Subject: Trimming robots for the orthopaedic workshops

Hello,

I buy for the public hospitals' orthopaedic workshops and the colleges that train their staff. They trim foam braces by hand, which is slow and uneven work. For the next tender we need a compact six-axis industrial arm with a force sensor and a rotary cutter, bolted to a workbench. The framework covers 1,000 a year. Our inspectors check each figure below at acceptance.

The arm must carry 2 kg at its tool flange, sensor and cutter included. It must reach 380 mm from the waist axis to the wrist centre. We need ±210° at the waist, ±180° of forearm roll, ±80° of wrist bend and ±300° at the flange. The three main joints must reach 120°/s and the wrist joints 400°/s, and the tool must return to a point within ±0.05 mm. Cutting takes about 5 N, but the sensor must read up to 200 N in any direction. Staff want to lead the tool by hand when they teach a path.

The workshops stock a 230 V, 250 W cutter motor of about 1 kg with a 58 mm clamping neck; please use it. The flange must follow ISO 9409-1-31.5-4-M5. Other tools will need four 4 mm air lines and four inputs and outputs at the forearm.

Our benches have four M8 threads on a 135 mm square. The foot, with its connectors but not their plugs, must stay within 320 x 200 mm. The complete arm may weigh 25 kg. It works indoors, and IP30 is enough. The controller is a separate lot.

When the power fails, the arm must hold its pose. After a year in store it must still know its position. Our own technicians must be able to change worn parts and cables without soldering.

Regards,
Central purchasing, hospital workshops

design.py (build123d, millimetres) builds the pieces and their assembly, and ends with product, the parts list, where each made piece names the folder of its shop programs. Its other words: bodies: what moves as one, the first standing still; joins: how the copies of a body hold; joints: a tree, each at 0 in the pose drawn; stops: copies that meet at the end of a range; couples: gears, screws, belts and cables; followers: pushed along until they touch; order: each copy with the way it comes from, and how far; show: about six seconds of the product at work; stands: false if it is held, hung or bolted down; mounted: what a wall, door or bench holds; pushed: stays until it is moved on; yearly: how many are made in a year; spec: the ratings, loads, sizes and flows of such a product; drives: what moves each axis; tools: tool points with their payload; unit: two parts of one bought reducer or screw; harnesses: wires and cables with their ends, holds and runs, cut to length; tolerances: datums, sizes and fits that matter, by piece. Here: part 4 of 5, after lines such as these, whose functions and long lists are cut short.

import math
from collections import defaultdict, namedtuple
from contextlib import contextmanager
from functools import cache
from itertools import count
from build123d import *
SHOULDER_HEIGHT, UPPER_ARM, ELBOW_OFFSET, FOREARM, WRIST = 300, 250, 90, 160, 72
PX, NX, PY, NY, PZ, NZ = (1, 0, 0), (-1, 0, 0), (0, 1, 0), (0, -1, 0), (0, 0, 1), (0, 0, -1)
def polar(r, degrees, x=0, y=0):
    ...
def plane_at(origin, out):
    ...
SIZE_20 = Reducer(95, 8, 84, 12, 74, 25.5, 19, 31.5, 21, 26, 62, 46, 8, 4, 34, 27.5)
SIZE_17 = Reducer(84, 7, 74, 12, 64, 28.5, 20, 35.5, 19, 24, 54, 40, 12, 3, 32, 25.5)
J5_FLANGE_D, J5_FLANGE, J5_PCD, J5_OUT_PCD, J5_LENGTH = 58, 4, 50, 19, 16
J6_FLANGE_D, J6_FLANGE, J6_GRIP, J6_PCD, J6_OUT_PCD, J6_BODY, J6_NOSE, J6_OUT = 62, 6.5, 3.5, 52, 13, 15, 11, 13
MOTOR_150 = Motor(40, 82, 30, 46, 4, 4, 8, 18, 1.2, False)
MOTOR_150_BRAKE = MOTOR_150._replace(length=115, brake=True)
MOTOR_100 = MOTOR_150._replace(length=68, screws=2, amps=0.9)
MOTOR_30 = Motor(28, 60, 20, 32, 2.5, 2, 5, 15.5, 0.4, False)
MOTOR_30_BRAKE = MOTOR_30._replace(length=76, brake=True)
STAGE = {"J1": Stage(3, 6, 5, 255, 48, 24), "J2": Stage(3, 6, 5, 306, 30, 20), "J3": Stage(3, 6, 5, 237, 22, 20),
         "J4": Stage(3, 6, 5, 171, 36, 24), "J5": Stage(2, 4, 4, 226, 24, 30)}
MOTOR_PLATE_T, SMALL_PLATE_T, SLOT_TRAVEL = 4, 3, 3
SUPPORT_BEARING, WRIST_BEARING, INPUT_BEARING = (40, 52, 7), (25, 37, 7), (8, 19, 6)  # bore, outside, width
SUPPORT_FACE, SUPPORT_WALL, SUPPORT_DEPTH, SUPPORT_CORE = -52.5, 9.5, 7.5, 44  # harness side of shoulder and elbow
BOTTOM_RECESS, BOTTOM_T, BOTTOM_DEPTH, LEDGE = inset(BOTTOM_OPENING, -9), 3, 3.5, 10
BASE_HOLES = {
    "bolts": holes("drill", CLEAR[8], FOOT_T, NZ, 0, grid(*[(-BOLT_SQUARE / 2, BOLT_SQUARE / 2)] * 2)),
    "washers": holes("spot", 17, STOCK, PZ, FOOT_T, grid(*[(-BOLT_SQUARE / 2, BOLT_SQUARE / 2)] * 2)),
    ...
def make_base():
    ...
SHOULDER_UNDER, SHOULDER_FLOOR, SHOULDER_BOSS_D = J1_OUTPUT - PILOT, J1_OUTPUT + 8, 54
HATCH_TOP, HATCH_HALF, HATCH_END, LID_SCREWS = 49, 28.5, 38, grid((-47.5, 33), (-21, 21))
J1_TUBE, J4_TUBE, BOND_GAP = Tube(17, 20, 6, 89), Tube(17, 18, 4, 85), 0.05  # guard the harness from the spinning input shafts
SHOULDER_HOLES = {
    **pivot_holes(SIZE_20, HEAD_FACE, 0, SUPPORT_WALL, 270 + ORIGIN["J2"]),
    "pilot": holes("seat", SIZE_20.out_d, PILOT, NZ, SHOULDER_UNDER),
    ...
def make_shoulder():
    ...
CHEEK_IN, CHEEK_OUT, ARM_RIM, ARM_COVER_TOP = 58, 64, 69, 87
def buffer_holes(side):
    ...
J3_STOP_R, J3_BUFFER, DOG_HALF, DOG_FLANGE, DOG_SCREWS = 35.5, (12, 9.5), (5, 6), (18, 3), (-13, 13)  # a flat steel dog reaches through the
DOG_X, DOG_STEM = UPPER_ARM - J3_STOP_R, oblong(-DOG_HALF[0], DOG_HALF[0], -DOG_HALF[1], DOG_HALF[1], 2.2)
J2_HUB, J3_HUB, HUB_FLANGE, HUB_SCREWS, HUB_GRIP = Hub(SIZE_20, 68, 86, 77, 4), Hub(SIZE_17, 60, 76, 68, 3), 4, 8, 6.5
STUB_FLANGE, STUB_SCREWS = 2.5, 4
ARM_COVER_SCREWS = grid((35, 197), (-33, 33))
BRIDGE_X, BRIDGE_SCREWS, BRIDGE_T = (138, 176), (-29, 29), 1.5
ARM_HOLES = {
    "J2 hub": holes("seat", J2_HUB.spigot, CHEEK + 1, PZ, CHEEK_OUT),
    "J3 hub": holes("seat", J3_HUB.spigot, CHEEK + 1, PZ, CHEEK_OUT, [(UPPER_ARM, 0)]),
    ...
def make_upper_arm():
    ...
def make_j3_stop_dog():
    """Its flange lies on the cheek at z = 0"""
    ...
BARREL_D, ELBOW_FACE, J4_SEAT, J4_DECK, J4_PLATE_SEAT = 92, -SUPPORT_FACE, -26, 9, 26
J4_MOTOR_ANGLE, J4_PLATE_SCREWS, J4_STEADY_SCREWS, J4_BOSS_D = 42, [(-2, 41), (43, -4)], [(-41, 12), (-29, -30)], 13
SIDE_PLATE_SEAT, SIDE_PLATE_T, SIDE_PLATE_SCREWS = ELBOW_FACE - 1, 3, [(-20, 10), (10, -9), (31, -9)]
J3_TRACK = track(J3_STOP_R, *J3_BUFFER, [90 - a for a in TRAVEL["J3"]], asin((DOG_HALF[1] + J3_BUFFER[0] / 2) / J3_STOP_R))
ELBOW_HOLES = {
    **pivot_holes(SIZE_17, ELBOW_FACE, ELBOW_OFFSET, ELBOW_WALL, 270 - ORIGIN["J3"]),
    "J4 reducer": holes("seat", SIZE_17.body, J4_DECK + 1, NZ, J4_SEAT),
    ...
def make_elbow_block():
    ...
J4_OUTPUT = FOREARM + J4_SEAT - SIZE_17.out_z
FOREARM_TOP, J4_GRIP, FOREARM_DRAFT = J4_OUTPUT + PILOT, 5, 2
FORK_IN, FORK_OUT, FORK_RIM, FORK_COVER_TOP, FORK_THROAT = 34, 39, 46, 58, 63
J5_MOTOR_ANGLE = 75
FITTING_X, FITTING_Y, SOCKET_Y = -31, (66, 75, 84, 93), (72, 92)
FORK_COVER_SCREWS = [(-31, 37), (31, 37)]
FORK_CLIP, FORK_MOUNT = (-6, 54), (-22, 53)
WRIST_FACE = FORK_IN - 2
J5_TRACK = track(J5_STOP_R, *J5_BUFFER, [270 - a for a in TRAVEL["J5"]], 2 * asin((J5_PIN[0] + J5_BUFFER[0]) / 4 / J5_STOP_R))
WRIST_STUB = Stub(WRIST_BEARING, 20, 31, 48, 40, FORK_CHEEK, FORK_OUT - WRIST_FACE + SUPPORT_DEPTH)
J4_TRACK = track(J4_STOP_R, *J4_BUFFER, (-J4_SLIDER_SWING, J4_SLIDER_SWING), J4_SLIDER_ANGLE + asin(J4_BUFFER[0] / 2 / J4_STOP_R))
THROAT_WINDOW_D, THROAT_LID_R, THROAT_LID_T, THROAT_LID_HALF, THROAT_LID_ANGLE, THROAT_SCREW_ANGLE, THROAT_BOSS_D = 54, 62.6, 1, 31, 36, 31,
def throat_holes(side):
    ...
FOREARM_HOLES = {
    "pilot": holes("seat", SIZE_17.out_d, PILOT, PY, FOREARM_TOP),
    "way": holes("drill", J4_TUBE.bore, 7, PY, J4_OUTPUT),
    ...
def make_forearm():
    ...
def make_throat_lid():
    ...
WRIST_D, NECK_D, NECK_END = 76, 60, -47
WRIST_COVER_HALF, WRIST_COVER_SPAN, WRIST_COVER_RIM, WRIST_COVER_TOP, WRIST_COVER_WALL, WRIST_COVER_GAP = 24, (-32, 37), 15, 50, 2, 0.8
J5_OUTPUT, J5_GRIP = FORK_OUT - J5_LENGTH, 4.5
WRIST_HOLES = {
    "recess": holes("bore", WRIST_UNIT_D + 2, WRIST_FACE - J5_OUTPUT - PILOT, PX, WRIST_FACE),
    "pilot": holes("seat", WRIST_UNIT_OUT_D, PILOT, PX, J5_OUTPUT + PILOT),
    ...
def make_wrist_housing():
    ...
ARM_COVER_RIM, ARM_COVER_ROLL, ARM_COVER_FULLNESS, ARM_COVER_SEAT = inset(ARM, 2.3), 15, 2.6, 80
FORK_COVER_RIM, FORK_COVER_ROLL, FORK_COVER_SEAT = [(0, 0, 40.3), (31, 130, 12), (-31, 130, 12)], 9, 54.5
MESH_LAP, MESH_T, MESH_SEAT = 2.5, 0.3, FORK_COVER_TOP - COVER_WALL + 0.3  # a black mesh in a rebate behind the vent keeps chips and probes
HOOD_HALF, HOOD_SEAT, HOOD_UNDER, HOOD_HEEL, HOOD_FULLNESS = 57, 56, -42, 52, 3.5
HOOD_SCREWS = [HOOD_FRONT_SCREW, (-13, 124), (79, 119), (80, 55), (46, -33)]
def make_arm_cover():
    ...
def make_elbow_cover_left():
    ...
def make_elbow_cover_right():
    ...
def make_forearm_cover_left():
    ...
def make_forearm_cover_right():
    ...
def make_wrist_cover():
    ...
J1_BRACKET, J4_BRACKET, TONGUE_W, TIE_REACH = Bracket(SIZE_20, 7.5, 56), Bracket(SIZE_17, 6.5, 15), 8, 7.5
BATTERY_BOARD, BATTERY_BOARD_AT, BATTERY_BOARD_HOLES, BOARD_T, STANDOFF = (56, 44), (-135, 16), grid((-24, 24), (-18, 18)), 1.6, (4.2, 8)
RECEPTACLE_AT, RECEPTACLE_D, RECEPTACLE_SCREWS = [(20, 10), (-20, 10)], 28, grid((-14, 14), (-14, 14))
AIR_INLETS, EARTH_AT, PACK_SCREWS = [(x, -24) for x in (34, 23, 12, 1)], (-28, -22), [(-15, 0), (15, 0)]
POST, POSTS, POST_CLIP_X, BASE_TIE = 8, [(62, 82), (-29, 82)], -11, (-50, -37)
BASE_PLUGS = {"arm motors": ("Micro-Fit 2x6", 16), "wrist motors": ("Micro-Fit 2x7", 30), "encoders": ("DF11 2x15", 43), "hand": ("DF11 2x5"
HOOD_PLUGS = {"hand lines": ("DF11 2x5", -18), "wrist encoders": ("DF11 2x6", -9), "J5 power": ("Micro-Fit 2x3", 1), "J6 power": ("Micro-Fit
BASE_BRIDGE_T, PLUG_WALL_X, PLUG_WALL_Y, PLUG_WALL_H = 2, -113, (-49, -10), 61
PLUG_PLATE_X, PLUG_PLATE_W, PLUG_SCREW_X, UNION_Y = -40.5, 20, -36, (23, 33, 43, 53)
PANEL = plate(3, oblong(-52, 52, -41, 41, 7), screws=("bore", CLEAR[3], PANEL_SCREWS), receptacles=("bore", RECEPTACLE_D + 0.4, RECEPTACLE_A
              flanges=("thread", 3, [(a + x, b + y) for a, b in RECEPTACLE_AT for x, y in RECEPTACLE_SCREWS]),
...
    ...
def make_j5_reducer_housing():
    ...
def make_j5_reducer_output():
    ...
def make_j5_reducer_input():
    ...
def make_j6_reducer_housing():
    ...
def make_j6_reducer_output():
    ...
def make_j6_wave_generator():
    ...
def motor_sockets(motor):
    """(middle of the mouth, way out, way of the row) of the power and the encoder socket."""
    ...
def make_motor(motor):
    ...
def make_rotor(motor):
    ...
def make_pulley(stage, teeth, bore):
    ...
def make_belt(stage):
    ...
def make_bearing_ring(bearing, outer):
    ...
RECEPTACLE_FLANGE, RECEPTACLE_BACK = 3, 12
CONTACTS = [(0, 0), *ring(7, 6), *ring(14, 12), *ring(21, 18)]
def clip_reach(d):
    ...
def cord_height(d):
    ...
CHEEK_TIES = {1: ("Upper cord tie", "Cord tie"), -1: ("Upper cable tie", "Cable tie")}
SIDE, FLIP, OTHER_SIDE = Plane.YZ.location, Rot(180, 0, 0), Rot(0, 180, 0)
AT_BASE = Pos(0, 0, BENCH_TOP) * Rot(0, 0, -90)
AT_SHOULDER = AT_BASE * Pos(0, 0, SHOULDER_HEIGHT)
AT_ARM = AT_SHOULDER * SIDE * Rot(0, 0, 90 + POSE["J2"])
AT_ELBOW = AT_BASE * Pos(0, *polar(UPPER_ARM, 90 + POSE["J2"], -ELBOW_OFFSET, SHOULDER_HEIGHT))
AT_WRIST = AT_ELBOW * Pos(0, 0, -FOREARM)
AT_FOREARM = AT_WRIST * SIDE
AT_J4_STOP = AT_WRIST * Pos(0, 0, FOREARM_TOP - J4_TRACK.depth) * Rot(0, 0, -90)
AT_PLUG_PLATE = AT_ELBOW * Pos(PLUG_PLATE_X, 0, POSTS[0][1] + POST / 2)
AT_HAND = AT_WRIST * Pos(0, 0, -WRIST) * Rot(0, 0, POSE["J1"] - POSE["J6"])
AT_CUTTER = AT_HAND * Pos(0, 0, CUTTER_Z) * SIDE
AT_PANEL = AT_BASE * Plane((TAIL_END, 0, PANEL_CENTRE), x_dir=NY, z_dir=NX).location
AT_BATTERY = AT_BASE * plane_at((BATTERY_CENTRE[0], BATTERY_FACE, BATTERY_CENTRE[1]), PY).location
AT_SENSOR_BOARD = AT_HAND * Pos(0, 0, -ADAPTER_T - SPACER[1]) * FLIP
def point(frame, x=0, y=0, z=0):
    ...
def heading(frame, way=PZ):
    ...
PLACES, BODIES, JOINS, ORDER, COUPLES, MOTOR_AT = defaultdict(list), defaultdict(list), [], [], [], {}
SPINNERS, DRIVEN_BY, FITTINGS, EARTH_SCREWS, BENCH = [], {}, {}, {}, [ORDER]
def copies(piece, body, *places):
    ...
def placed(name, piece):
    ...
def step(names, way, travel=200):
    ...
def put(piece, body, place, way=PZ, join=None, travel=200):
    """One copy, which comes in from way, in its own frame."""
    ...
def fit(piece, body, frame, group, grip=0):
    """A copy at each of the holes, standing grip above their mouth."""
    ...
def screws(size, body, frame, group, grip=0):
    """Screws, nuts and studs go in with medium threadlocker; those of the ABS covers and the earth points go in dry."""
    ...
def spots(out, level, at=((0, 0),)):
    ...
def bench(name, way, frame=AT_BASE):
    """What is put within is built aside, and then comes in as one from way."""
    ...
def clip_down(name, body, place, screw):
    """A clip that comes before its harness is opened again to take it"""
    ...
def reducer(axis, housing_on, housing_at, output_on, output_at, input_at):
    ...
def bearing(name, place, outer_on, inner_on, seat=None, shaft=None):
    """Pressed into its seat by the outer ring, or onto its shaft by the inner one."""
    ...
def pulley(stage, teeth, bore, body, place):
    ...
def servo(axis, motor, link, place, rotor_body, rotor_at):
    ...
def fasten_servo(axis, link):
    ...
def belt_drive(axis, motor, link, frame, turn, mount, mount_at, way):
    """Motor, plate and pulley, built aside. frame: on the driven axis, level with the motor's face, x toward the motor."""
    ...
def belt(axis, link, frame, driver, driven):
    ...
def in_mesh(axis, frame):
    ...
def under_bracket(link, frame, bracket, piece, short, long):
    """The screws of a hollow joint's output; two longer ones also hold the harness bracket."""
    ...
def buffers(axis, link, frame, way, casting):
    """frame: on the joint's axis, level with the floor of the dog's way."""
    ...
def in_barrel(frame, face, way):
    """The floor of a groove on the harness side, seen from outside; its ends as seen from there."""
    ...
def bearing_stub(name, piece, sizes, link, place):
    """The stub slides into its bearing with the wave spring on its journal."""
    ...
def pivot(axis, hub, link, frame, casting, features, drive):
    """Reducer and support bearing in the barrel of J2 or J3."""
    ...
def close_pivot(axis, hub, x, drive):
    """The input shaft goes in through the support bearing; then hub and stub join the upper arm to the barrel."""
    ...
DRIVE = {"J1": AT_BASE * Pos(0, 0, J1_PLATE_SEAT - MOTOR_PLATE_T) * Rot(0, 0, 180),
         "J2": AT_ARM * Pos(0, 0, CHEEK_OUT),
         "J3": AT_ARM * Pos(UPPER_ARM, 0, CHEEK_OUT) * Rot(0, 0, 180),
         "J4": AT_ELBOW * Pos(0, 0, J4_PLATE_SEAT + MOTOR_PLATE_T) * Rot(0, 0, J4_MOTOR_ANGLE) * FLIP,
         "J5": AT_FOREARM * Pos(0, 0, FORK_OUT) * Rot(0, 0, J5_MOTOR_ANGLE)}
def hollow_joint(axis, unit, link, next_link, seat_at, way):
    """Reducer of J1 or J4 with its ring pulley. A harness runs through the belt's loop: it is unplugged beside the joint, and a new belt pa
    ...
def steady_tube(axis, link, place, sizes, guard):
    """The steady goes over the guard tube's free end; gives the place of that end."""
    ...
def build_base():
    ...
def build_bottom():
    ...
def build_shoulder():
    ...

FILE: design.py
def build_elbow():
    with bench("elbow unit", PX, AT_ARM):
        casting = put("Elbow block", "elbow", AT_ELBOW)
        pivot("J3", J3_HUB, "elbow", AT_ELBOW, casting, ELBOW_HOLES, DRIVE["J3"])
        buffers("J3", "elbow", *in_barrel(AT_ELBOW * Pos(0, ELBOW_OFFSET), SUPPORT_FACE, J3_TRACK), casting)
        seat = AT_ELBOW * Pos(0, 0, J4_SEAT) * FLIP
        driven = hollow_joint("J4", SIZE_17, "elbow", "forearm", seat, NZ)
        flange = seat * Pos(0, 0, SIZE_17.flange)
        with bench("J4 stop unit", PZ, flange):
            stop_ring = put("J4 stop ring", "elbow", flange)
            put("J4 stop pin", "elbow", flange * Pos(*J4_PIN_AT), join=[stop_ring, "press"])
        screws("Cap M3x18", "elbow", AT_ELBOW, ELBOW_HOLES["J4 flange"], SIZE_17.flange + STOP_RING_GRIP)
        driver = belt_drive("J4", MOTOR_100, "elbow", DRIVE["J4"], J4_MOTOR_ANGLE - 180, "J4 motor plate", AT_ELBOW * Pos(0, 0, J4_PLATE_SEAT), PZ)
        belt("J4", "elbow", DRIVE["J4"], driver, driven)
        screws("Cap M4x12", "elbow", AT_ELBOW, ELBOW_HOLES["motor"], MOTOR_PLATE_T)


def build_upper_arm():
    with bench("arm unit", PX, AT_ARM):
        put("Upper arm", "upper arm", AT_ARM)
        for side in (1, -1):
            fit("Stop buffer", "upper arm", AT_ARM, buffer_holes(side)["buffer"])
    driven = {"J2": close_pivot("J2", J2_HUB, 0, DRIVE["J2"])}
    build_elbow()
    driven["J3"] = close_pivot("J3", J3_HUB, UPPER_ARM, DRIVE["J3"])
    drivers = {axis: belt_drive(axis, MOTOR_150_BRAKE, "upper arm", DRIVE[axis], 0, "Motor plate", None, PX) for axis in driven}
    for axis in driven:
        belt(axis, "upper arm", DRIVE[axis], drivers[axis], driven[axis])
    screws("Cap M4x10", "upper arm", AT_ARM, ARM_HOLES["motors"], MOTOR_PLATE_T)
    put("J3 stop dog", "upper arm", AT_ARM * Pos(DOG_X, 0, -CHEEK_OUT), NZ)
    screws("Countersunk M3x10", "upper arm", AT_ARM, ARM_HOLES["dog"], DOG_FLANGE[1])
    for x in BRIDGE_X:
        put("Harness bridge", "upper arm", AT_ARM * Pos(x, 0, -CHEEK_OUT) * FLIP)
    screws("Button M3x6", "upper arm", AT_ARM, ARM_HOLES["bridges"], BRIDGE_T)


SIDES = {"left": Location(), "right": OTHER_SIDE}


def build_hood_frame():
    for side, turn in SIDES.items():
        at = AT_ELBOW * SIDE * turn * Pos(0, 0, SIDE_PLATE_SEAT)
        put(f"Elbow side plate {side}", "elbow", at)
        screws("Countersunk M3x8", "elbow", AT_ELBOW, ELBOW_HOLES["drive plate" if side == "left" else "harness plate"], SIDE_PLATE_T)
    for clip, (y, z) in zip(("Elbow clip", "Loop clip"), POSTS):
        post = AT_ELBOW * SIDE * Pos(y, z)
        with bench(f"post with {clip.lower()}", PY, post):
            put("Tie post", "elbow", post)
            clip_down(clip, "elbow", post * Plane((POST / 2, 0, POST_CLIP_X), x_dir=NZ, z_dir=PX).location, "Button M3x6")
    for way in (PX, NX):
        screws("Countersunk M3x8", "elbow", AT_ELBOW, spots(way, way[0] * (SIDE_PLATE_SEAT + SIDE_PLATE_T), POSTS))
    with bench("plug plate unit", PZ):
        put("Plug plate", "elbow", AT_PLUG_PLATE)
        FITTINGS["hood"] = fit("Air fitting", "elbow", AT_PLUG_PLATE, spots(NZ, 0, [(0, y) for y in UNION_Y]))
    screws("Button M3x8", "elbow", AT_PLUG_PLATE, PLUG_PLATE.holes["screws"])


def build_forearm():
    with bench("forearm unit", NZ):
        casting = put("Forearm", "forearm", AT_FOREARM)
        buffers("J4", "forearm", AT_J4_STOP, J4_TRACK, casting)
        put("J4 stop slider", "J4 stop", AT_J4_STOP)  # greased
        put("J4 guard tube", "forearm", AT_WRIST * Pos(0, 0, J4_OUTPUT - J4_TUBE.seat), join=[casting, "glue"])
    under_bracket("forearm", AT_WRIST * Pos(0, 0, J4_OUTPUT - J4_GRIP) * FLIP, J4_BRACKET, "J4 harness bracket", "Cap M3x10", "Cap M3x12")
    put("J4 end bush", "forearm", steady_tube("J4", "elbow", AT_ELBOW * Pos(0, 0, J4_PLATE_SEAT), J4_STEADY, J4_TUBE), join=["J4 guard tube-1", "press"])
    put("Tie mount", "forearm", AT_FOREARM * Pos(*FORK_MOUNT, -FORK_OUT) * FLIP, join=[casting, "glue"])
    clip_down("Fork clip", "forearm", AT_FOREARM * Pos(*FORK_CLIP, -FORK_OUT) * FLIP, "Button M3x5")
    FITTINGS["forearm"] = fit("Air fitting", "forearm", AT_FOREARM, FOREARM_HOLES["fittings"])
    fit("Hand socket", "forearm", AT_FOREARM, FOREARM_HOLES["sockets"])


def build_wrist():
    put("Throat lid", "forearm", AT_FOREARM, NY)
    for side in (1, -1):
        screws("Button M3x6", "forearm", AT_FOREARM, throat_holes(side)["lid"], THROAT_LID_T + 0.05)  # the head's rim bears in the hollow of the lid
    with bench("wrist unit", NZ):
        casting = put("Wrist housing", "wrist", AT_WRIST)
        bearing("Wrist bearing", AT_FOREARM * Pos(0, 0, SUPPORT_DEPTH - WRIST_FACE) * FLIP, "wrist", "forearm", casting)
        buffers("J5", "wrist", *in_barrel(AT_WRIST, -WRIST_FACE, J5_TRACK), casting)
    stage, seat, turned = STAGE["J5"], AT_FOREARM * Pos(0, 0, FORK_OUT), in_mesh("J5", DRIVE["J5"])
    with bench("J5 reducer unit", PX):
        reducer("J5", "forearm", seat, "wrist", seat, turned)
        driven = pulley(stage, stage.driven, MOTOR_30.shaft, "J5 input", turned)
    screws("Cap M3x10", "forearm", AT_FOREARM, FOREARM_HOLES["flange"], J5_FLANGE)
    screws("Cap M3x10", "wrist", seat, J5_THREADS, J5_GRIP)
    put("J5 stop pin", "forearm", AT_FOREARM * Pos(FOREARM_HOLES["stop pin"].at[0]), NZ, ["Forearm-1", "press"])
    bearing_stub("Wrist", "Wrist bearing stub", WRIST_STUB, "forearm", AT_FOREARM * Pos(0, 0, -FORK_OUT) * FLIP)
    screws("Button M3x8", "forearm", AT_FOREARM, FOREARM_HOLES["stub screws"], STUB_FLANGE)
    driver = belt_drive("J5", MOTOR_30_BRAKE, "forearm", DRIVE["J5"], -J5_MOTOR_ANGLE, "J5 motor plate", None, PX)
    belt("J5", "forearm", DRIVE["J5"], driver, driven)
    screws("Cap M3x8", "forearm", AT_FOREARM, FOREARM_HOLES["motor"], SMALL_PLATE_T)


def build_flange():
    seat = AT_WRIST * Pos(0, 0, NECK_END) * FLIP
    turned = seat * Rot(0, 0, 90)  # the motor's sockets face the wrist cover
    with bench("J6 unit", NZ):
        step([*copies("J6 reducer housing", "wrist", seat), *copies("J6 reducer output", "flange", AT_HAND * Pos(0, 0, WRIST + NECK_END) * FLIP)], heading(seat))
        with bench("J6 motor unit", NZ, seat):  # the wave generator comes loose: it slides onto the shaft, and is set on its flat
            servo("J6", MOTOR_30, "wrist", turned * Pos(0, 0, -J6_BODY), "J6 input", turned * Pos(0, 0, -J6_BODY))
            put("J6 reducer input", "J6 input", turned)
            screws("Set M3x6", "J6 input", turned, J6_SET_SCREW, 6 - J6_SET_SCREW.depth)
        fasten_servo("J6", "wrist")
        put("Tie mount", "wrist", AT_WRIST * plane_at((-5, -MOTOR_30.frame / 2, -4), NY).location, join=[DRIVEN_BY["J6"][0], "glue"])
    screws("Cap M3x10", "wrist", AT_WRIST, WRIST_HOLES["flange"], J6_GRIP)
    with bench("flange unit", NZ):
        flange = put("Tool flange", "flange", AT_HAND, NZ)
        put("J6 dowel", "flange", AT_HAND * Pos(*J6_DOWEL_AT, FLANGE_BACK + J6_DOWEL_IN - J6_DOWEL[1]), PZ, [flange, "press"])
        put("Flange dowel", "flange", AT_HAND * Pos(*DOWEL_AT, -DOWEL_OUT), NZ, [flange, "press"])
    screws("Cap M3x8", "flange", AT_HAND, TOOL_FLANGE.holes["heads"], -TOOL_FLANGE.holes["heads"].depth)


def build_panel():
    with bench("panel unit", NX):
        put("Connector panel", "base", AT_PANEL)
        for name, (x, y) in zip(("Power receptacle", "Signal receptacle"), RECEPTACLE_AT):
            put(name, "base", AT_PANEL * Pos(x, y, PANEL.t))
        screws("Button M3x6", "base", AT_PANEL, PANEL.holes["flanges"], RECEPTACLE_FLANGE)
        FITTINGS["panel"] = fit("Air fitting", "base", AT_PANEL, PANEL.holes["air"])
        fit("Earth lock washer", "base", AT_PANEL, spots(NZ, 0, [EARTH_AT]))
        fit("Earth stud", "base", AT_PANEL, spots(NZ, 0, [EARTH_AT]), LOCK_WASHER[2] + LUG_T)
        fit("Earth lock washer", "base", AT_PANEL, PANEL.holes["earth"])
        fit("Nut M4", "base", AT_PANEL, PANEL.holes["earth"], LOCK_WASHER[2])
    screws("Button M3x8", "base", AT_BASE, BASE_HOLES["panel"], PANEL.t)


def earth_point(link, frame, group, way, k=0):
    return link, frame, group._replace(at=[group.at[k]]), way


# The earth points, on bare metal: link, frame, thread, and the way the lug points. Base and elbow have one for each of the two harnesses that meet there.
EARTHS = {"panel": earth_point("base", AT_BASE, BASE_HOLES["earth"], NY), "base": earth_point("base", AT_BASE, BASE_HOLES["earth"], NY, 1),
          "shoulder": earth_point("shoulder", AT_SHOULDER, SHOULDER_HOLES["earth"], NY), "upper arm": earth_point("upper arm", AT_ARM, ARM_HOLES["earth"], (-0.8, 0.6, 0)),
          "elbow": earth_point("elbow", AT_ELBOW, ELBOW_HOLES["earth"], NX), "hood": earth_point("elbow", AT_ELBOW, ELBOW_HOLES["earth"], NX, 1),
          "forearm": earth_point("forearm", AT_FOREARM, FOREARM_HOLES["earth"], (-0.6, 0.8, 0)), "wrist": earth_point("wrist", AT_WRIST, WRIST_HOLES["earth"], PZ)}


def earth_links():
    for name, (link, frame, thread, _) in EARTHS.items():
        fit("Earth lock washer", link, frame, thread)
        EARTH_SCREWS[name], = fit("Earth screw", link, frame, thread, LOCK_WASHER[2] + LUG_T)


def close_covers():
    with bench("battery unit", PY):
        put("Battery cover", "base", AT_BATTERY)
        put("Battery pack", "base", AT_BATTERY, NZ)
        screws("Button M3x5", "base", AT_BATTERY, BATTERY_COVER.holes["pack"])
    screws("Button M3x6", "base", AT_BASE, BASE_HOLES["battery"], BATTERY_COVER.t)
    put("Shoulder lid", "shoulder", AT_SHOULDER * Pos(0, 0, HATCH_TOP))
    screws("Button M3x6", "shoulder", AT_SHOULDER, SHOULDER_HOLES["lid"], SHOULDER_LID.t)
    for turn in (Location(), FLIP):
        put("Arm cover", "upper arm", AT_ARM * turn)
        screws("Cap M3x20", "upper arm", AT_ARM * turn, spots(PZ, ARM_COVER_SEAT, ARM_COVER_SCREWS))
    for (side, turn), way, (clip, plain) in zip(SIDES.items(), (PX, NX), (FORK_COVER_SCREWS, FORK_COVER_SCREWS[::-1])):
        put(f"Elbow cover {side}", "elbow", AT_ELBOW * SIDE * turn)
        screws("Button M3x5", "elbow", AT_ELBOW, spots(way, way[0] * HOOD_SEAT, HOOD_SCREWS))
        with bench(f"{side} forearm cover unit", way, AT_WRIST):
            cover = put(f"Forearm cover {side}", "forearm", AT_FOREARM * turn)
            put("Vent mesh", "forearm", AT_FOREARM * Pos(0, 0, way[0] * (MESH_SEAT - MESH_T / 2)), (0, 0, -way[0]), [cover, "glue"])
        screws("Cap M3x20", "forearm", AT_WRIST, spots(way, way[0] * FORK_COVER_SEAT, [plain]))
        seat = AT_WRIST * Plane((way[0] * FORK_COVER_SEAT, *clip), x_dir=(0, way[0], 0), z_dir=way).location
        put("Clip spacer", "forearm", seat)  # fills the screw's well, so that clip and cover are both clamped
        clip_down("Cord clip" if side == "left" else "Cable clip", "forearm", seat * Pos(0, 0, CLIP_SPACER[2]), "Cap M3x25")
    put("Wrist cover", "wrist", AT_WRIST * Plane.XZ.location)
    screws("Button M3x8", "wrist", AT_WRIST, WRIST_HOLES["cover"], WRIST_COVER_WALL)

def build_hand():
    on_beam = Pos(sum(LEG_SPAN) / 2, (BEAM_L + LEG_W) / 4, SENSOR_GAP[1] + BEAM_T)
    on_post = plane_at((sum(LEG_SPAN) / 2, LEG_W / 2, sum(SENSOR_GAP) / 2), PY).location
    with bench("sensor unit", NZ):  # wired, coated and calibrated on the bench
        body = put("Sensor body", "flange", AT_HAND)
        put("Tool dowel", "flange", AT_HAND * Pos(*TOOL_DOWEL_AT, SENSOR_UNDER - DOWEL_OUT), NZ, [body, "press"])
        for leg in range(LEGS):
            for gauge, at in (("Strain gauge", on_beam), ("Shear gauge", on_post)):
                put(gauge, "flange", AT_HAND * Rot(0, 0, 360 * leg / LEGS) * at, join=[body, "glue"], travel=40)
        put("Sensor adapter", "flange", AT_HAND)
        screws("Countersunk M3x12", "flange", AT_HAND, SENSOR_ADAPTER.holes["ring"])
        put("Sensor shell", "flange", AT_HAND, NZ, [body, "glue"])
        fit("Sensor socket", "flange", AT_HAND, SENSOR_SHELL.holes["outlet"])
        fit("Board spacer", "flange", AT_HAND, spots(NZ, -ADAPTER_T, SENSOR_BOARD_HOLES))
        put("Sensor board", "flange", AT_SENSOR_BOARD)
        screws("Button M3x8", "flange", AT_SENSOR_BOARD, spots(PZ, BOARD_T, SENSOR_BOARD_HOLES))
    screws("Cap M5x10", "flange", AT_HAND, TOOL_FLANGE.holes["tool"], ADAPTER_T)
    put("Tool adapter", "flange", AT_HAND, NZ)
    fit("Tool screw", "flange", AT_HAND, SENSOR_BODY.holes["tool"], TOOL_RIM_T)
    at = AT_HAND * Rot(0, 0, HANDLE_ANGLE)
    handle = put("Guide handle", "flange", at, NZ)
    screws("Button M4x10", "flange", AT_HAND, SENSOR_BODY.holes["handle"], HANDLE_FOOT_T)
    put("Handle grip", "flange", at * Pos(HANDLE_END[0], 0, HANDLE_END[1]) * SIDE, join=[handle, "press"])
    holder = put("Cutter holder", "flange", AT_HAND, NZ)
    screws("Cap M5x16", "flange", AT_HAND, HOLDER_HOLES["heads"], -HOLDER_HOLES["heads"].depth)
    DRIVEN_BY["spindle"] = [*copies("Cutter body", "flange", AT_CUTTER), *copies("Cutter spindle", "spindle", AT_CUTTER)]
    ORDER.append({"put": DRIVEN_BY["spindle"], "path": [heading(AT_HAND, move) for move in ((-122, 0, 0), (0, 18, 0), (-20, 0, 0), (0, 200, 0))]})
    JOINS.append([holder, DRIVEN_BY["spindle"][0], "clamp"])
    screws("Cap M4x20", "flange", AT_HAND, spots(PY, LUG_HALF, PINCH_SCREWS))
    fit("Nut M4", "flange", AT_HAND, spots(NY, -LUG_HALF, PINCH_SCREWS))
    put("Cutter bit", "spindle", AT_CUTTER, join=[DRIVEN_BY["spindle"][1], "press"])  # the collet grips it
    for clip, angle in TAB_ANGLES.items():
        at = AT_HAND * Rot(0, 0, angle) * Pos(SENSOR_D / 2, 0) * SIDE
        put("Cord tab", "flange", at, travel=60)
        screws("Button M3x5", "flange", at, CORD_TAB.holes["screws"])
        clip_down(clip, "flange", at * Pos(0, CLIP_Z, CORD_TAB.t), "Button M3x4")


def tie_cords():
    for cover, (pieces, turn) in enumerate(zip(CHEEK_TIES.values(), SIDES.values()), 1):
        for piece, x in zip(pieces, TIE_X):
            name, = copies(piece, "upper arm", AT_ARM * Pos(x, 0) * turn)
            ORDER.append({"put": [name], "in_place": "tied"})
            JOINS.append([name, f"Arm cover-{cover}", "tie"])


build_base()
build_shoulder()
build_upper_arm()
build_forearm()
build_hood_frame()
build_wrist()
build_flange()
build_panel()
earth_links()
build_bottom()
close_covers()
build_hand()
tie_cords()
for piece, lift in (("Foot washer", 0), ("Foot bolt", WASHER[2])):
    for x, y, z in BASE_HOLES["washers"].at:
        ORDER.append({"put": copies(piece, "base", AT_BASE * Pos(x, y, z - BASE_HOLES["washers"].depth + lift)), "path": [(0, 0, 40), heading(AT_BASE, (2 * x, 2 * y, 0))]})
FOOT_BOLTS = [name for name in BODIES["base"] if name.startswith("Foot bolt")]


# ---------------------------------------------------------------- Wiring
# The controller's cabinet holds the amplifiers, the brake outputs and the stop circuit. That cuts the amplifiers, the brakes' supply and the cutter's outlet,
# and its relays short each motor's phases, which halts the axes that have no brake.
#   200 V servo, J1 to J3   amplifiers 1 to 3, 1.2 A (3.6 A peak)   power receptacle, AWG26, Micro-Fit plugs
#   200 V servo, J4         amplifier 4, 0.9 A (2.7 A peak)         power receptacle, AWG26, Micro-Fit plug
#   200 V servo, J5 and J6  amplifiers 5 and 6, 0.4 A (1.2 A peak)  power receptacle, AWG26, JST PA plugs
#   24 V brakes J2, J3, J5  one output each, 0.3 A                  power receptacle, AWG26, in the motors' plugs
#   5 V encoders            controller, 0.4 A                       signal receptacle and battery board, AWG28, JST GH plugs
#   Encoder data            RS-485                                  signal receptacle, a screened twisted pair each, its screen on a contact at both ends
#   3.6 V encoder memory    battery pack, 0.3 mA                    battery board, AWG28; the encoders warn of low cells
#   24 V hand               4 inputs and 4 outputs of 0.1 A         signal receptacle, AWG28, two sockets on the forearm
#   5 V force sensor        controller, 0.1 A; RS-485 pair          its own cable, outside
#   230 V cutter            switched outlet, 1.1 A, 2 A fuse, RCD   its own cord, outside; double insulated
#   Earth                   controller                              0.75 mm2 from the panel's stud to a screw in each link, in twin lugs of 1.5 mm2; also a core to each motor
# Each supply is fused in the cabinet, the 5 V and 24 V ones with 1 A.
# Each harness is finished and tested on a bench. The panel's two plug into the arm's at the base bridge, and the arm's into the forearm's at the plug plate under the hood.
# Those of arm and forearm are threaded through their tubes with the small plugs first, one after another.
def harness(name, after):
    return {"name": name, "after": after, "ends": {}, "holds": {}, "runs": [], "wires": [], "cables": []}


PANEL_POWER, PANEL_SIGNAL = harness("Panel power", "Earth stud-1"), harness("Panel signal", "Earth stud-1")
ARM_LOOM, FOREARM_LOOM = harness("Arm", "@plug plate unit"), harness("Forearm", "@plug plate unit")
HAND_LEADS = {name: harness(f"Hand {name}", "Hand socket-2") for name in ("inputs", "outputs")}
EARTH_WIRE, PAIR_D = "0.75 mm2 flex green-yellow", 1.7


def terminal(on, by, frame, at=(0, 0, 0), out=NZ, row=PX, **more):
    return {"on": on, "by": by, "at": point(frame, *at), "out": heading(frame, out), "row": heading(frame, row), **more}


def hold(frame, at, along, **by):
    return {"at": point(frame, *at), "along": heading(frame, along), **by}


def contact(loom, receptacle):
    """The next free solder cup."""
    pins = loom["ends"][receptacle]["pins"]
    pins[str(len(pins) + 1)] = point(CUPS[receptacle], *CONTACTS[len(pins)])
    return f"{receptacle}.{len(pins)}"


def plug_pair(name, plug, on, near, far, frame, at, out, row):
    """out: toward the harness that is nearer the controller."""
    for loom, other, way in ((near, far, out), (far, near, [-v for v in out])):
        loom["ends"][name] = terminal(on, plug, frame, at, way, row, mates=f"{other['name']}.{name}")
    BEYOND[name] = far, count(1)


def stretches(loom, start, pairs, end):
    """A connection's (harness, from, to), over the next free contact of each plug pair on its way."""
    for name in pairs:
        far, free = BEYOND[name]
        pin = f"{name}.{next(free)}"
        yield loom, start, pin
        loom, start = far, pin
    yield loom, start, end


def connect(net, loom, start, pairs, end, wire, amps=0):
    for part, a, b in stretches(loom, start, pairs, end):
        part["wires"].append([net, a, b, wire, amps])


def barb(fitting, z=-FITTING_STEM - FITTING_BARB):
    """A hose's end on a fitting's barb, or at a positive z in its push-in mouth."""
    return terminal(fitting, "fitting", PLACES["Air fitting"][int(fitting.split("-")[1]) - 1], (0, 0, z), PZ if z > 0 else NZ)


BEYOND, CUPS = {}, {name: AT_PANEL * Pos(x, y, PANEL.t - RECEPTACLE_BACK) for name, (x, y) in zip(("power", "signal"), RECEPTACLE_AT)}
for loom, (name, frame) in zip((PANEL_POWER, PANEL_SIGNAL), CUPS.items()):
    loom["ends"][name] = terminal(f"{name.title()} receptacle-1", "solder", frame, pins={})
for name, (plug, height) in BASE_PLUGS.items():
    plug_pair(name, plug, "Base bridge-1", PANEL_POWER if "motors" in name else PANEL_SIGNAL, ARM_LOOM, AT_BASE, (PLUG_WALL_X + BASE_BRIDGE_T / 2, sum(PLUG_WALL_Y) / 2, LEDGE + height), NX, PY)
for name, (plug, y) in HOOD_PLUGS.items():
    plug_pair(name, plug, "Plug plate-1", ARM_LOOM, FOREARM_LOOM, AT_PLUG_PLATE, (0, y, PLUG_PLATE.t / 2), PZ, PX)
for k, (name, leads) in enumerate(HAND_LEADS.items()):
    plug_pair(name, "PicoBlade 5", "Tie mount-1", FOREARM_LOOM, leads, PLACES["Tie mount"][0], (0, 0, TIE_MOUNT[2] + 2 + 4 * k), PX, PY)
    leads["ends"][name].update(fitted_in_place=True, keyed="by a marker sleeve")  # the socket is screwed in with its leads crimped, and then the housing goes on

PANEL_POWER["ends"]["stud earth"] = terminal("Earth stud-1", "ring M4", AT_PANEL, (*EARTH_AT, -LOCK_WASHER[2]), PX, NZ)
connect("PE", PANEL_POWER, contact(PANEL_POWER, "power"), (), "stud earth.1", EARTH_WIRE)
connect("PE", PANEL_POWER, "stud earth.1", (), "panel earth.1", EARTH_WIRE)
for loom, chain in ((PANEL_POWER, ["panel"]), (ARM_LOOM, ["base", "shoulder", "upper arm", "elbow"]), (FOREARM_LOOM, ["hood", "forearm", "wrist"])):
    for name in chain:
        _, frame, thread, way = EARTHS[name]
        loom["ends"][f"{name} earth"] = terminal(EARTH_SCREWS[name], "ring M4", frame * Pos(thread.at[0]), [LOCK_WASHER[2] * v for v in thread.out], way, thread.out)
    for a, b in zip(chain, chain[1:]):
        connect("PE", loom, f"{a} earth.1", (), f"{b} earth.1", EARTH_WIRE)

PANEL_SIGNAL["ends"]["board"] = {"board": "Battery board-1", "ref": "J2"}
for net, pin, colour in (("+5V", 19, "red"), ("GND", 20, "black")):
    connect(net, PANEL_SIGNAL, contact(PANEL_SIGNAL, "signal"), (), f"board.{pin}", f"AWG26 flex PTFE {colour}", 0.4)
# The plug pairs that each motor's power and encoder wires pass
MOTOR_WAYS = {"J1": ([], []), "J2": (["arm motors"], ["encoders"]), "J3": (["arm motors"], ["encoders"]), "J4": (["wrist motors"], ["encoders"]),
              "J5": (["wrist motors", "J5 power"], ["encoders", "wrist encoders"]), "J6": (["wrist motors", "J6 power"], ["encoders", "wrist encoders"])}
for k, (axis, (power_way, data_way)) in enumerate(MOTOR_WAYS.items()):
    motor, frame = MOTOR_AT[axis]
    pins = 6 if motor.brake else 4
    plugs = (("motor", f"Micro-Fit 2x{pins // 2}" if motor.frame == MOTOR_150.frame else f"JST PA {pins}", PANEL_POWER, power_way), ("encoder", "JST GH 6", PANEL_SIGNAL, data_way))
    for (name, plug, loom, way), socket in zip(plugs, motor_sockets(motor)):
        (BEYOND[way[-1]][0] if way else loom)["ends"][f"{axis} {name}"] = terminal(DRIVEN_BY[axis][0], plug, frame, *socket, keyed="by its length and a marker sleeve")
    cores = [("U", "red", motor.amps), ("V", "white", motor.amps), ("W", "black", motor.amps), ("PE", "green-yellow", 0), ("BRAKE+", "orange", 0.3), ("BRAKE-", "blue", 0.3)]
    for n, (net, colour, load) in enumerate(cores[:pins]):
        connect(net if net == "PE" else f"{axis} {net}", PANEL_POWER, contact(PANEL_POWER, "power"), power_way, f"{axis} motor.{n + 1}", f"AWG26 flex PTFE {colour}", load)
    for n, (net, colour, load) in enumerate((("+5V", "red", 0.06), ("GND", "black", 0.06), ("VBAT", "brown", 0))):
        connect(net, PANEL_SIGNAL, f"board.{6 * n + k + 1}", data_way, f"{axis} encoder.{n + 1}", f"AWG28 flex PTFE {colour}", load)
    cores = (("D+", "violet"), ("D-", "grey"), ("SCREEN", "screen"))
    for stretch in zip(*[list(stretches(PANEL_SIGNAL, contact(PANEL_SIGNAL, "signal"), data_way, f"{axis} encoder.{n + 4}")) for n in range(len(cores))]):
        loom, a, b = stretch[0]
        loom["cables"].append({"kind": "2x0.05 screened twisted pair, FEP, robot cable", "d": PAIR_D, "from": a.split(".")[0], "to": b.split(".")[0],
                               "cores": [[f"{axis} {net}", a.split(".")[1], b.split(".")[1], colour] for (net, colour), (_, a, b) in zip(cores, stretch)]})
for k, (name, (x, y, z)) in enumerate(zip(("inputs", "outputs"), FOREARM_HOLES["sockets"].at)):
    HAND_LEADS[name]["ends"]["socket"] = terminal(f"Hand socket-{k + 1}", "lead", AT_FOREARM, (x, y, z + SOCKET_STEM), PZ, pitch=1)
    for n, net in enumerate((1, 2, 3, 4, "COM")):
        connect(f"HAND {name.upper()} {net}", PANEL_SIGNAL, contact(PANEL_SIGNAL, "signal"), ("hand", "hand lines", name), f"socket.{n + 1}", "AWG28 flex PTFE white", 0.4 if net == "COM" else 0.1)
for k, (inlet, union, outlet) in enumerate(zip(FITTINGS["panel"], FITTINGS["hood"], FITTINGS["forearm"]), 1):
    for loom, ends in ((ARM_LOOM, {f"inlet {k}": barb(inlet), f"union {k}": barb(union)}), (FOREARM_LOOM, {f"union {k}": barb(union, FITTING_L), f"outlet {k}": barb(outlet)})):
        loom["ends"].update(ends)
        loom["cables"].append({"kind": "PU hose 4x2.5", "d": 4, **dict(zip(("from", "to"), ends))})
# Plugs that go on at a later step than their harness
for loom, names, after in ((PANEL_POWER, ("arm motors", "wrist motors", "J1 motor", "panel earth"), "@panel unit"), (PANEL_SIGNAL, ("encoders", "hand", "J1 encoder"), "@panel unit"),
                           (FOREARM_LOOM, ("J5 motor", "J5 encoder", "J6 motor", "J6 encoder"), "@J6 unit")):
    for name in names:
        loom["ends"][name]["after"] = after


def clipped(name, copy=1):
    d = CLIPS[name]
    return hold(PLACES[name][copy - 1], (clip_reach(d), 0, d / 2 + CLIP_T), PY, by=f"{name}-{copy}")


def via(frame, *points):
    return [point(frame, *p) for p in points]


def braided(*run):
    return {"via": list(run), "cover": "braid"}


ON_BRIDGE = -CHEEK_OUT - BRIDGE_T - J1_BRACKET.gap
# Nothing holds the loops behind the panel, so it comes 45 off or more with all its wires and hoses on.
PANEL_POWER["holds"] = {"fan": hold(AT_BASE, (-138, -14, 56), (-0.4, 0, -1))}
PANEL_POWER["runs"] = [braided("power", 92, *via(AT_BASE, (-155, -24, 66), (-138, -30, 78), (-128, -20, 76)), "fan"),
                       ["fan", 55, *via(AT_BASE, (-142, -22, 34)), "arm motors"],
                       ["fan", 45, *via(AT_BASE, (-142, -22, 43)), "wrist motors"],
                       ["fan", 60, *via(AT_BASE, (-134, -5, 36)), "J1 motor"],
                       ["power", 70, *via(AT_BASE, (-160, -14, 48), (-168, 2, 32)), "stud earth"],
                       ["stud earth", 165, *via(AT_BASE, (-166, 4, 36), (-160, 2, 70), (-150, 14, 92), (-134, 2, 98), (-120, -4, 97)), "panel earth"]]
PANEL_SIGNAL["holds"] = {"fan": hold(AT_BASE, (-124, 10, 64), (-0.4, -0.6, -1))}
PANEL_SIGNAL["runs"] = [braided("signal", 92, *via(AT_BASE, (-152, 24, 68), (-132, 28, 82), (-120, 20, 78)), "fan"),
                        ["fan", 60, *via(AT_BASE, (-130, -6, 52), (-130, -22, 52)), "encoders"],
                        ["fan", 55, *via(AT_BASE, (-128, -6, 57), (-128, -22, 62)), "hand"],
                        ["fan", 100, *via(AT_BASE, (-138, 6, 48), (-154, 14, 44), (-148, 24, 44), (-136, 12, 38)), "board"],
                        ["fan", 65, *via(AT_BASE, (-122, 3, 36), (-112, 1, 24)), "J1 encoder"]]
ARM_LOOM["holds"] = {"air": hold(AT_BASE, (-153, -38, 54), (0, -0.3, 1)),
                     "tail": hold(AT_BASE, (-76, -36, 27), (1, 0, -0.6)),
                     "base": hold(AT_BASE, (*BASE_TIE, LEDGE + BASE_BRIDGE_T + J1_BRACKET.gap), PX, tie="Base bridge-1"),
                     "carrier": clipped("Coil clip"),
                     "shoulder": hold(AT_SHOULDER, (0, 0, SHOULDER_FLOOR + J1_BRACKET.height - 5), PZ, tie="J1 harness bracket-1"),
                     "arm 1": hold(AT_ARM, (BRIDGE_X[0] + TIE_REACH, 0, ON_BRIDGE), PX, tie="Harness bridge-1"),
                     "arm 2": hold(AT_ARM, (BRIDGE_X[1] + TIE_REACH, 0, ON_BRIDGE), PX, tie="Harness bridge-2"),
                     "elbow": clipped("Elbow clip")}
# Each free run is long enough to keep its hoses under 450 degrees of twist a metre.
ARM_LOOM["runs"] = [*[[name, length, "tail"] for name, length in zip(BASE_PLUGS, (31, 34, 45, 55))],
                    ["base earth", 110, *via(AT_BASE, (-100, -8, 90), (-92, -29, 56)), "tail"],
                    *[[f"inlet {k}", length, "air"] for k, length in enumerate((39, 44, 52, 59), 1)],
                    ["air", 165, *via(AT_BASE, (-152, -40, 82), (-130, -34, 98), (-104, -38, 88), (-92, -42, 56)), "tail"],
                    braided("tail", 28, "base"),
                    # A wide coil, of two turns in the middle of the travel, takes up J1. It climbs clear of the smooth bottom plate, and its braid guards it against the casting.
                    braided("base", 500, *via(AT_BASE, *[(*polar(46, 60 * k - 90), 25 + 5 * k) for k in range(9)]), "carrier"),
                    braided("carrier", 198, *via(AT_BASE, (-18, 20, 68), (-12, 5, 70), (-2, 0, 80), (0, 0, 100), (0, 0, 170)), "shoulder"),
                    braided("shoulder", 272, *via(AT_SHOULDER, (-12, 0, -30), (-40, 3, -3)), *via(AT_ARM, (0, 0, -63), (24, 0, -75), (80, 10, -75)), "arm 1"),
                    braided("shoulder", 165, *via(AT_SHOULDER, (-6, -14, -50), (-24, -36, -16), (-32, -32, 18), (-36, -8, 34)), "shoulder earth"),
                    ["arm 1", 73, "upper arm earth"],
                    ["arm 1", 70, *via(AT_ARM, (124, -11, -73)), "J2 motor"],
                    ["arm 1", 85, *via(AT_ARM, (124, 11, -72)), "J2 encoder"],
                    braided("arm 1", 38.5, "arm 2"),
                    ["arm 1", 32, *via(AT_ARM, (158, 10, -72)), "J3 motor"],
                    ["arm 1", 31, *via(AT_ARM, (158, -10, -71)), "J3 encoder"],
                    braided("arm 2", 198, *via(AT_ARM, (226, 0, -75), (250, 0, -63)), *via(AT_ELBOW, (-38, 86, 3), (-21, 76, 30)), "elbow"),
                    ["elbow", 75, *via(AT_ELBOW, (-16, 64, 98), (-12, 44, 88)), "J4 motor"],
                    ["elbow", 75, *via(AT_ELBOW, (-16, 64, 101), (-9, 42, 96)), "J4 encoder"],
                    ["elbow", 110, *via(AT_ELBOW, (-22, 64, 97), (-24, 50, 80), (-32, 44, 48), (-36, 40, 33)), "elbow earth"],
                    *[["elbow", length, *via(AT_ELBOW, (-26, 58, 104), (-32, y + 14, 106)), name] for (name, (_, y)), length in zip(HOOD_PLUGS.items(), (120, 115, 95, 90))],
                    *[["elbow", length, *via(AT_ELBOW, (-31, 37 + y / 2, 128 - y / 3)), f"union {k}"] for k, (y, length) in enumerate(zip(UNION_Y, (95, 85, 68, 113)), 1)]]
FOREARM_LOOM["holds"] = {"hood": clipped("Loop clip"),
                         "forearm": hold(AT_WRIST, (0, 0, J4_OUTPUT - J4_GRIP - J4_BRACKET.height + 5), NZ, tie="J4 harness bracket-1"),
                         "fork": clipped("Fork clip"),
                         "wrist": hold(PLACES["Tie mount"][1], (0, 0, TIE_MOUNT[2] + 2.6), PY, tie="Tie mount-2", after="@J6 unit")}
FOREARM_LOOM["runs"] = [*[[name, length, *via(AT_ELBOW, (-31, y / 2 - 9, 63)), "hood"] for (name, (_, y)), length in zip(HOOD_PLUGS.items(), (50, 55, 55, 60))],
                        *[[f"union {k}", length, *via(AT_ELBOW, (-36, y - 16, 48), (-25, -8, 54)), "hood"] for k, (y, length) in enumerate(zip(UNION_Y, (80, 100, 100, 110)), 1)],
                        ["hood earth", 85, *via(AT_ELBOW, (10, -24, 36), (-14, -24, 56)), "hood"],
                        ["hood", 450, *via(AT_ELBOW, (-22, -12, 112), (-22, 20, 134), (-6, 54, 136), (26, 56, 134), (40, 26, 138), (28, 2, 138), (6, -4, 118), (0, -2, 80), (0, 0, 30), (0, 0, -30)), "forearm"],
                        *[["forearm", length, *via(AT_WRIST, (-8, -6, 78), (-12, -24, (z + 74) / 2), (6, -31, z)), f"outlet {k + 1}"]
                          for k, (z, length) in enumerate(zip(FITTING_Y, (95, 80, 130, 105)))],
                        *[["forearm", 90, *via(AT_WRIST, (-16, -6, 82), (-42, -10, 76), (-48, -8, 60)), name] for name in HAND_LEADS],
                        ["forearm", 90, *via(AT_WRIST, (-16, 0, 80), (-42, 2, 78), (-51, 13, 76)), "J5 motor"],
                        ["forearm", 85, *via(AT_WRIST, (-16, 0, 84), (-42, 2, 88), (-51, 13, 90)), "J5 encoder"],
                        ["forearm", 76, *via(AT_WRIST, (-16, -3, 82), (-38, -4, 76)), "fork"],
                        ["fork", 56, *via(AT_FOREARM, (4, 66, -44)), "forearm earth"],
                        braided("fork", 118, *via(AT_WRIST, (-48, 0, 22), (-42, 0, 2), (-26, -2, -2), (-17, -14, -12)), "wrist"),
                        ["wrist", 48, *via(AT_WRIST, (-2, -22, 10), (4, -34, 10)), "wrist earth"],
                        ["wrist", 40, *via(AT_WRIST, (-10, -24, 12), (-5, -31, 12)), "J6 motor"],
                        ["wrist", 46, *via(AT_WRIST, (-11, -21, 14), (-6, -29, 21)), "J6 encoder"]]
for (name, leads), y, length in zip(HAND_LEADS.items(), SOCKET_Y, (75, 90)):
    leads["runs"] = [["socket", length, *via(AT_FOREARM, (-24, y + 2, -23), (-16, y + 2, -36), (-20, 68, -47), (-33, 60, -46)), name]]


def tied(k, side, along, name):
    return hold(AT_ARM, (TIE_X[k], CORD_Y[k], side * cord_height(CORD_D if side > 0 else CABLE_D)), along, by=name)


CUTTER_CORD = [["cutter", 212, *via(AT_WRIST, (57, 186, -117), (53, 165, -98), (52, 110, -102), (45, 62, -108)), "hand"],
               {"via": ["hand", 500, *via(AT_WRIST, (36, 48, -54), (24, 110, -60), (36, 170, -80), (94, 158, -72), (102, 95, -34), (78, 20, -26), (64, -16, -6)), "clip"], "cover": "conduit 6"},
               ["clip", 455, *via(AT_WRIST, (66, -22, 72), (92, -32, 124), (130, -50, 168), (160, -46, 200), (158, -6, 212), (118, 74, 194)), "tie 1",
                150, *via(AT_ARM, (145, -23, cord_height(CORD_D)), (103, -4, cord_height(CORD_D))), "tie 2",
                850, *via(AT_BASE, (92, -1, 229), (80, 65, 150), (30, 125, 115), (-25, 175, 165), (5, 165, 245), (70, 115, 230), (118, 85, 155), (140, 65, 101), (150, 27, 63), (140, -28, 37)), "outlet"]]
SENSOR_CABLE = ["sensor", 100, *via(AT_HAND, (-33, -74, -32), (-37, -53, -46), (-41, -31, -34)), "hand",
                500, *via(AT_WRIST, (-22, 56, -52), (-56, 122, -62), (-110, 178, -50), (-124, 150, -6), (-96, 90, -14), (-70, 42, -14)), "clip",
                430, *via(AT_WRIST, (-64, 24, 90), (-76, 28, 150), (-108, 45, 222), (-140, 80, 256), (-145, 120, 242), (-108, 128, 198)), "tie 1",
                153, *via(AT_ARM, (145, -23, -cord_height(CABLE_D)), (103, -4, -cord_height(CABLE_D))), "tie 2",
                860, *via(AT_BASE, (-92, -27, 246), (-93, -4, 185), (-95, 40, 156), (-98, 86, 195), (-104, 66, 246), (-113, 29, 219), (-120, 42, 178), (-124, 78, 146),
                          (-120, 132, 170), (-128, 140, 218), (-155, 124, 224), (-168, 120, 175), (-168, 100, 100), (-170, 100, 40)), "controller"]  # its spare length hangs in loops

HARNESSES = [PANEL_POWER, PANEL_SIGNAL, ARM_LOOM, FOREARM_LOOM, *HAND_LEADS.values(),
             {"name": "Cutter cord", "after": "Cutter bit-1",
              "ends": {"cutter": terminal("Cutter body-1", "lead", AT_CUTTER, (0, 0, CORD_GUARD)),
                       "outlet": {"by": "open", "at": point(AT_BASE, 122, -72, CORD_D / 2), "out": heading(AT_BASE, (0.4, 1, 0.8))}},
              "holds": {"hand": clipped("Hand clip"), "clip": clipped("Cord clip"), "tie 1": tied(0, 1, (-1, 0.15, 0), "Upper cord tie-1"), "tie 2": tied(1, 1, (-1, 0.6, 0), "Cord tie-1")},
              "runs": CUTTER_CORD,
              "cables": [{"kind": "2x0.5 robot cable", "d": CORD_D, "from": "cutter", "to": "outlet", "amps": 1.1}]},
             {"name": "Sensor cable", "after": "Cutter bit-1",
              "ends": {"sensor": terminal("Sensor socket-1", "M8 5", PLACES["Sensor socket"][0], (0, 0, SOCKET_L), PZ, PY, exit=NZ),
                       "controller": {"by": "open", "at": point(AT_BASE, -170, 150, CABLE_D / 2), "out": heading(AT_BASE, NY)}},
              "holds": {"hand": clipped("Cable clip", 2), "clip": clipped("Cable clip"), "tie 1": tied(0, -1, (-1, 0.15, 0), "Upper cable tie-1"), "tie 2": tied(1, -1, (-1, 0.9, 0), "Cable tie-1")},
              "runs": [SENSOR_CABLE],
              "cables": [{"kind": "4x0.14 screened robot cable", "d": CABLE_D, "from": "sensor", "to": "controller", "amps": 0.1}]},
             {"name": "Battery lead", "after": "@bottom unit",  # plugged through the window, before the cover goes on with its pack
              "ends": {"cells": terminal("Battery pack-1", "lead", AT_BATTERY, (1.5 - PACK[0] / 2, 0, -PACK[2])), "board": {"board": "Battery board-1", "ref": "J1"}},
              "runs": [["cells", 130, *via(AT_BASE, (-150, 22, 46), (-125, 14, 44), (-130, 26, 32)), "board"]],
              "wires": [["CELLS", "cells.1", "board.1", "AWG26 red"], ["GND", "cells.2", "board.2", "AWG26 black"]]},
             {"name": "Sensor socket leads", "after": "Sensor board-1",
              "ends": {"socket": terminal("Sensor socket-1", "lead", PLACES["Sensor socket"][0], (0, 0, -SENSOR_SOCKET_STEM), pitch=1), "board": {"board": "Sensor board-1", "ref": "J5"}},
              "runs": [["socket", 48, *via(AT_HAND * Rot(0, 0, OUTLET_ANGLE), (28, 0, 4), (25.5, 0, -3), (24, 0, -11)), "board"]],
              "wires": [[net, f"socket.{n + 1}", f"board.{n + 1}", f"AWG28 PTFE {colour}", 0.1] for n, (net, colour) in enumerate((("+5V", "red"), ("GND", "black"), ("A", "violet"), ("B", "grey")))]}]
GAUGE_LEADS = (("+2V5", 1, "red"), ("GND", 4, "black"))  # net, pad, colour; both gauges of a leg share these pads
for leg in range(LEGS):
    gauges = {name: terminal(f"{gauge}-{leg + 1}", "lead", PLACES[gauge][leg], (0, 0, BEAM_GAUGE[2]), (-1, 0, 0.4), PY, pitch=1)
              for name, gauge in (("beam", "Strain gauge"), ("post", "Shear gauge"))}
    # Every second leg is fed the other way round, so that a drift common to all channels matches no load and drops out.
    leads = [[net, f"{name}.{pin}", f"board.{pad}", f"AWG32 PTFE {colour}", 0.002] for name in gauges for pin, (net, pad, colour) in zip((3, 1) if leg % 2 else (1, 3), GAUGE_LEADS)]
    leads += [[f"G{2 * leg + k + 1}", f"{name}.2", f"board.{k + 2}", "AWG32 PTFE white"] for k, name in enumerate(gauges)]
    at = AT_HAND * Rot(0, 0, 360 * leg / LEGS + GAUGE_PADS[1])
    HARNESSES.append({"name": f"Gauge leads {leg + 1}", "after": "Sensor board-1", "ends": {**gauges, "board": {"board": "Sensor board-1", "ref": f"J{leg + 1}"}},
                      "runs": [["beam", 37, *via(at, (27, 4, 7), (28, 2, -9)), "board"], ["post", 29, *via(at, (27, -1, 2), (28, -2, -9)), "board"]], "wires": leads})

if __name__ == "__main__":
    assembly = Compound(children=[
        *placed("Base", make_base()),  # Base
        *placed("Shoulder", make_shoulder()),  # Shoulder
        *placed("Upper arm", make_upper_arm()),  # Upper arm
        *placed("Elbow block", make_elbow_block()),  # Elbow block
        *placed("Forearm", make_forearm()),  # Forearm
        *placed("Wrist housing", make_wrist_housing()),  # Wrist housing
        *placed("Arm cover", make_arm_cover()),  # Arm cover
        *placed("Elbow cover left", make_elbow_cover_left()),  # Elbow cover left
        *placed("Elbow cover right", make_elbow_cover_right()),  # Elbow cover right
        *placed("Forearm cover left", make_forearm_cover_left()),  # Forearm cover left
        *placed("Forearm cover right", make_forearm_cover_right()),  # Forearm cover right
        *placed("Wrist cover", make_wrist_cover()),  # Wrist cover
        *placed("Connector panel", make_connector_panel()),  # Connector panel
        *placed("Battery cover", make_battery_cover()),  # Battery cover
        *placed("Shoulder lid", make_shoulder_lid()),  # Shoulder lid
        *placed("Throat lid", make_throat_lid()),  # Throat lid
        *placed("Bottom plate", make_bottom_plate()),  # Bottom plate
        *placed("Motor plate", make_motor_plate()),  # Motor plate
        *placed("J4 motor plate", make_j4_motor_plate()),  # J4 motor plate
        *placed("J5 motor plate", make_j5_motor_plate()),  # J5 motor plate
        *placed("Elbow side plate left", make_elbow_side_plate_left()),  # Elbow side plate left

        *placed("Elbow side plate right", make_elbow_side_plate_right()),  # Elbow side plate right
        *placed("Harness bridge", make_harness_bridge()),  # Harness bridge
        *placed("Base bridge", make_base_bridge()),  # Base bridge
        *placed("Plug plate", make_plug_plate()),  # Plug plate
        *placed("J1 tube steady", make_j1_tube_steady()),  # J1 tube steady
        *placed("J4 tube steady", make_j4_tube_steady()),  # J4 tube steady
        *placed("J1 stop block", make_j1_stop_block()),  # J1 stop block
        *placed("J1 stop slider", make_j1_stop_slider()),  # J1 stop slider
        *placed("J3 stop dog", make_j3_stop_dog()),  # J3 stop dog
        *placed("J4 stop slider", make_j4_stop_slider()),  # J4 stop slider
        *placed("J4 stop ring", make_j4_stop_ring()),  # J4 stop ring
        *placed("J1 harness bracket", make_j1_harness_bracket()),  # J1 harness bracket
        *placed("J4 harness bracket", make_j4_harness_bracket()),  # J4 harness bracket
        *placed("J2 output hub", make_j2_output_hub()),  # J2 output hub
        *placed("J3 output hub", make_j3_output_hub()),  # J3 output hub
        *placed("Arm bearing stub", make_arm_bearing_stub()),  # Arm bearing stub
        *placed("Wrist bearing stub", make_wrist_bearing_stub()),  # Wrist bearing stub
        *placed("J2 input shaft", make_j2_input_shaft()),  # J2 input shaft
        *placed("J3 input shaft", make_j3_input_shaft()),  # J3 input shaft
        *placed("J1 ring pulley", make_j1_ring_pulley()),  # J1 ring pulley
        *placed("J4 ring pulley", make_j4_ring_pulley()),  # J4 ring pulley
        *placed("J1 guard tube", make_j1_guard_tube()),  # J1 guard tube
        *placed("J1 harness carrier", make_j1_harness_carrier()),  # J1 harness carrier
        *placed("J4 guard tube", make_j4_guard_tube()),  # J4 guard tube
        *placed("Tie post", make_tie_post()),  # Tie post
        *placed("Sensor adapter", make_sensor_adapter()),  # Sensor adapter
        *placed("Sensor body", make_sensor_body()),  # Sensor body
        *placed("Tool flange", make_tool_flange()),  # Tool flange
        *placed("Sensor shell", make_sensor_shell()),  # Sensor shell
        *placed("Guide handle", make_guide_handle()),  # Guide handle
        *placed("Tool adapter", make_tool_adapter()),  # Tool adapter
        *placed("Cord tab", make_cord_tab()),  # Cord tab
        *placed("Cutter holder", make_cutter_holder()),  # Cutter holder
        *placed("Battery board", make_battery_board()),  # Battery board
        *placed("Sensor board", make_sensor_board()),  # Sensor board
        *placed("J1 reducer housing", make_reducer_housing(SIZE_20)),  # J1 reducer housing
        *placed("J1 reducer output", make_reducer_output(SIZE_20)),  # J1 reducer output
        *placed("J1 reducer input", make_reducer_input(SIZE_20)),  # J1 reducer input
        *placed("J2 reducer housing", make_reducer_housing(SIZE_20)),  # J2 reducer housing
        *placed("J2 reducer output", make_reducer_output(SIZE_20)),  # J2 reducer output
        *placed("J2 reducer input", make_reducer_input(SIZE_20)),  # J2 reducer input
        *placed("J3 reducer housing", make_reducer_housing(SIZE_17)),  # J3 reducer housing
        *placed("J3 reducer output", make_reducer_output(SIZE_17)),  # J3 reducer output
        *placed("J3 reducer input", make_reducer_input(SIZE_17)),  # J3 reducer input
        *placed("J4 reducer housing", make_reducer_housing(SIZE_17)),  # J4 reducer housing
        *placed("J4 reducer output", make_reducer_output(SIZE_17)),  # J4 reducer output
        *placed("J4 reducer input", make_reducer_input(SIZE_17)),  # J4 reducer input
        *placed("J5 reducer housing", make_j5_reducer_housing()),  # J5 reducer housing
        *placed("J5 reducer output", make_j5_reducer_output()),  # J5 reducer output
        *placed("J5 reducer input", make_j5_reducer_input()),  # J5 reducer input
        *placed("J6 reducer housing", make_j6_reducer_housing()),  # J6 reducer housing
        *placed("J6 reducer output", make_j6_reducer_output()),  # J6 reducer output
        *placed("J6 reducer input", make_j6_wave_generator()),  # J6 reducer input
        *placed("100 W servo stator", make_motor(MOTOR_100)),  # 100 W servo stator
        *placed("100 W servo rotor", make_rotor(MOTOR_100)),  # 100 W servo rotor
        *placed("150 W servo stator", make_motor(MOTOR_150)),  # 150 W servo stator
        *placed("150 W servo rotor", make_rotor(MOTOR_150)),  # 150 W servo rotor
        *placed("150 W brake servo stator", make_motor(MOTOR_150_BRAKE)),  # 150 W brake servo stator
        *placed("150 W brake servo rotor", make_rotor(MOTOR_150_BRAKE)),  # 150 W brake servo rotor
        *placed("30 W servo stator", make_motor(MOTOR_30)),  # 30 W servo stator
        *placed("30 W servo rotor", make_rotor(MOTOR_30)),  # 30 W servo rotor
        *placed("30 W brake servo stator", make_motor(MOTOR_30_BRAKE)),  # 30 W brake servo stator
        *placed("30 W brake servo rotor", make_rotor(MOTOR_30_BRAKE)),  # 30 W brake servo rotor
        *placed("Pulley 3M 24T bore 8", make_pulley(STAGE["J1"], 24, 8)),  # Pulley 3M 24T bore 8
        *placed("Pulley 3M 30T bore 8", make_pulley(STAGE["J2"], 30, 8)),  # Pulley 3M 30T bore 8
        *placed("Pulley 3M 20T bore 8", make_pulley(STAGE["J3"], 20, 8)),  # Pulley 3M 20T bore 8
        *placed("Pulley 3M 22T bore 8", make_pulley(STAGE["J3"], 22, 8)),  # Pulley 3M 22T bore 8
        *placed("Pulley 2M 24T bore 5", make_pulley(STAGE["J5"], 24, 5)),  # Pulley 2M 24T bore 5
        *placed("Pulley 2M 30T bore 5", make_pulley(STAGE["J5"], 30, 5)),  # Pulley 2M 30T bore 5
        *placed("J1 belt", make_belt(STAGE["J1"])),  # J1 belt
        *placed("J2 belt", make_belt(STAGE["J2"])),  # J2 belt
        *placed("J3 belt", make_belt(STAGE["J3"])),  # J3 belt
        *placed("J4 belt", make_belt(STAGE["J4"])),  # J4 belt
        *placed("J5 belt", make_belt(STAGE["J5"])),  # J5 belt
        *placed("Support bearing inner ring", make_bearing_ring(SUPPORT_BEARING, False)),  # Support bearing inner ring
        *placed("Wrist bearing inner ring", make_bearing_ring(WRIST_BEARING, False)),  # Wrist bearing inner ring
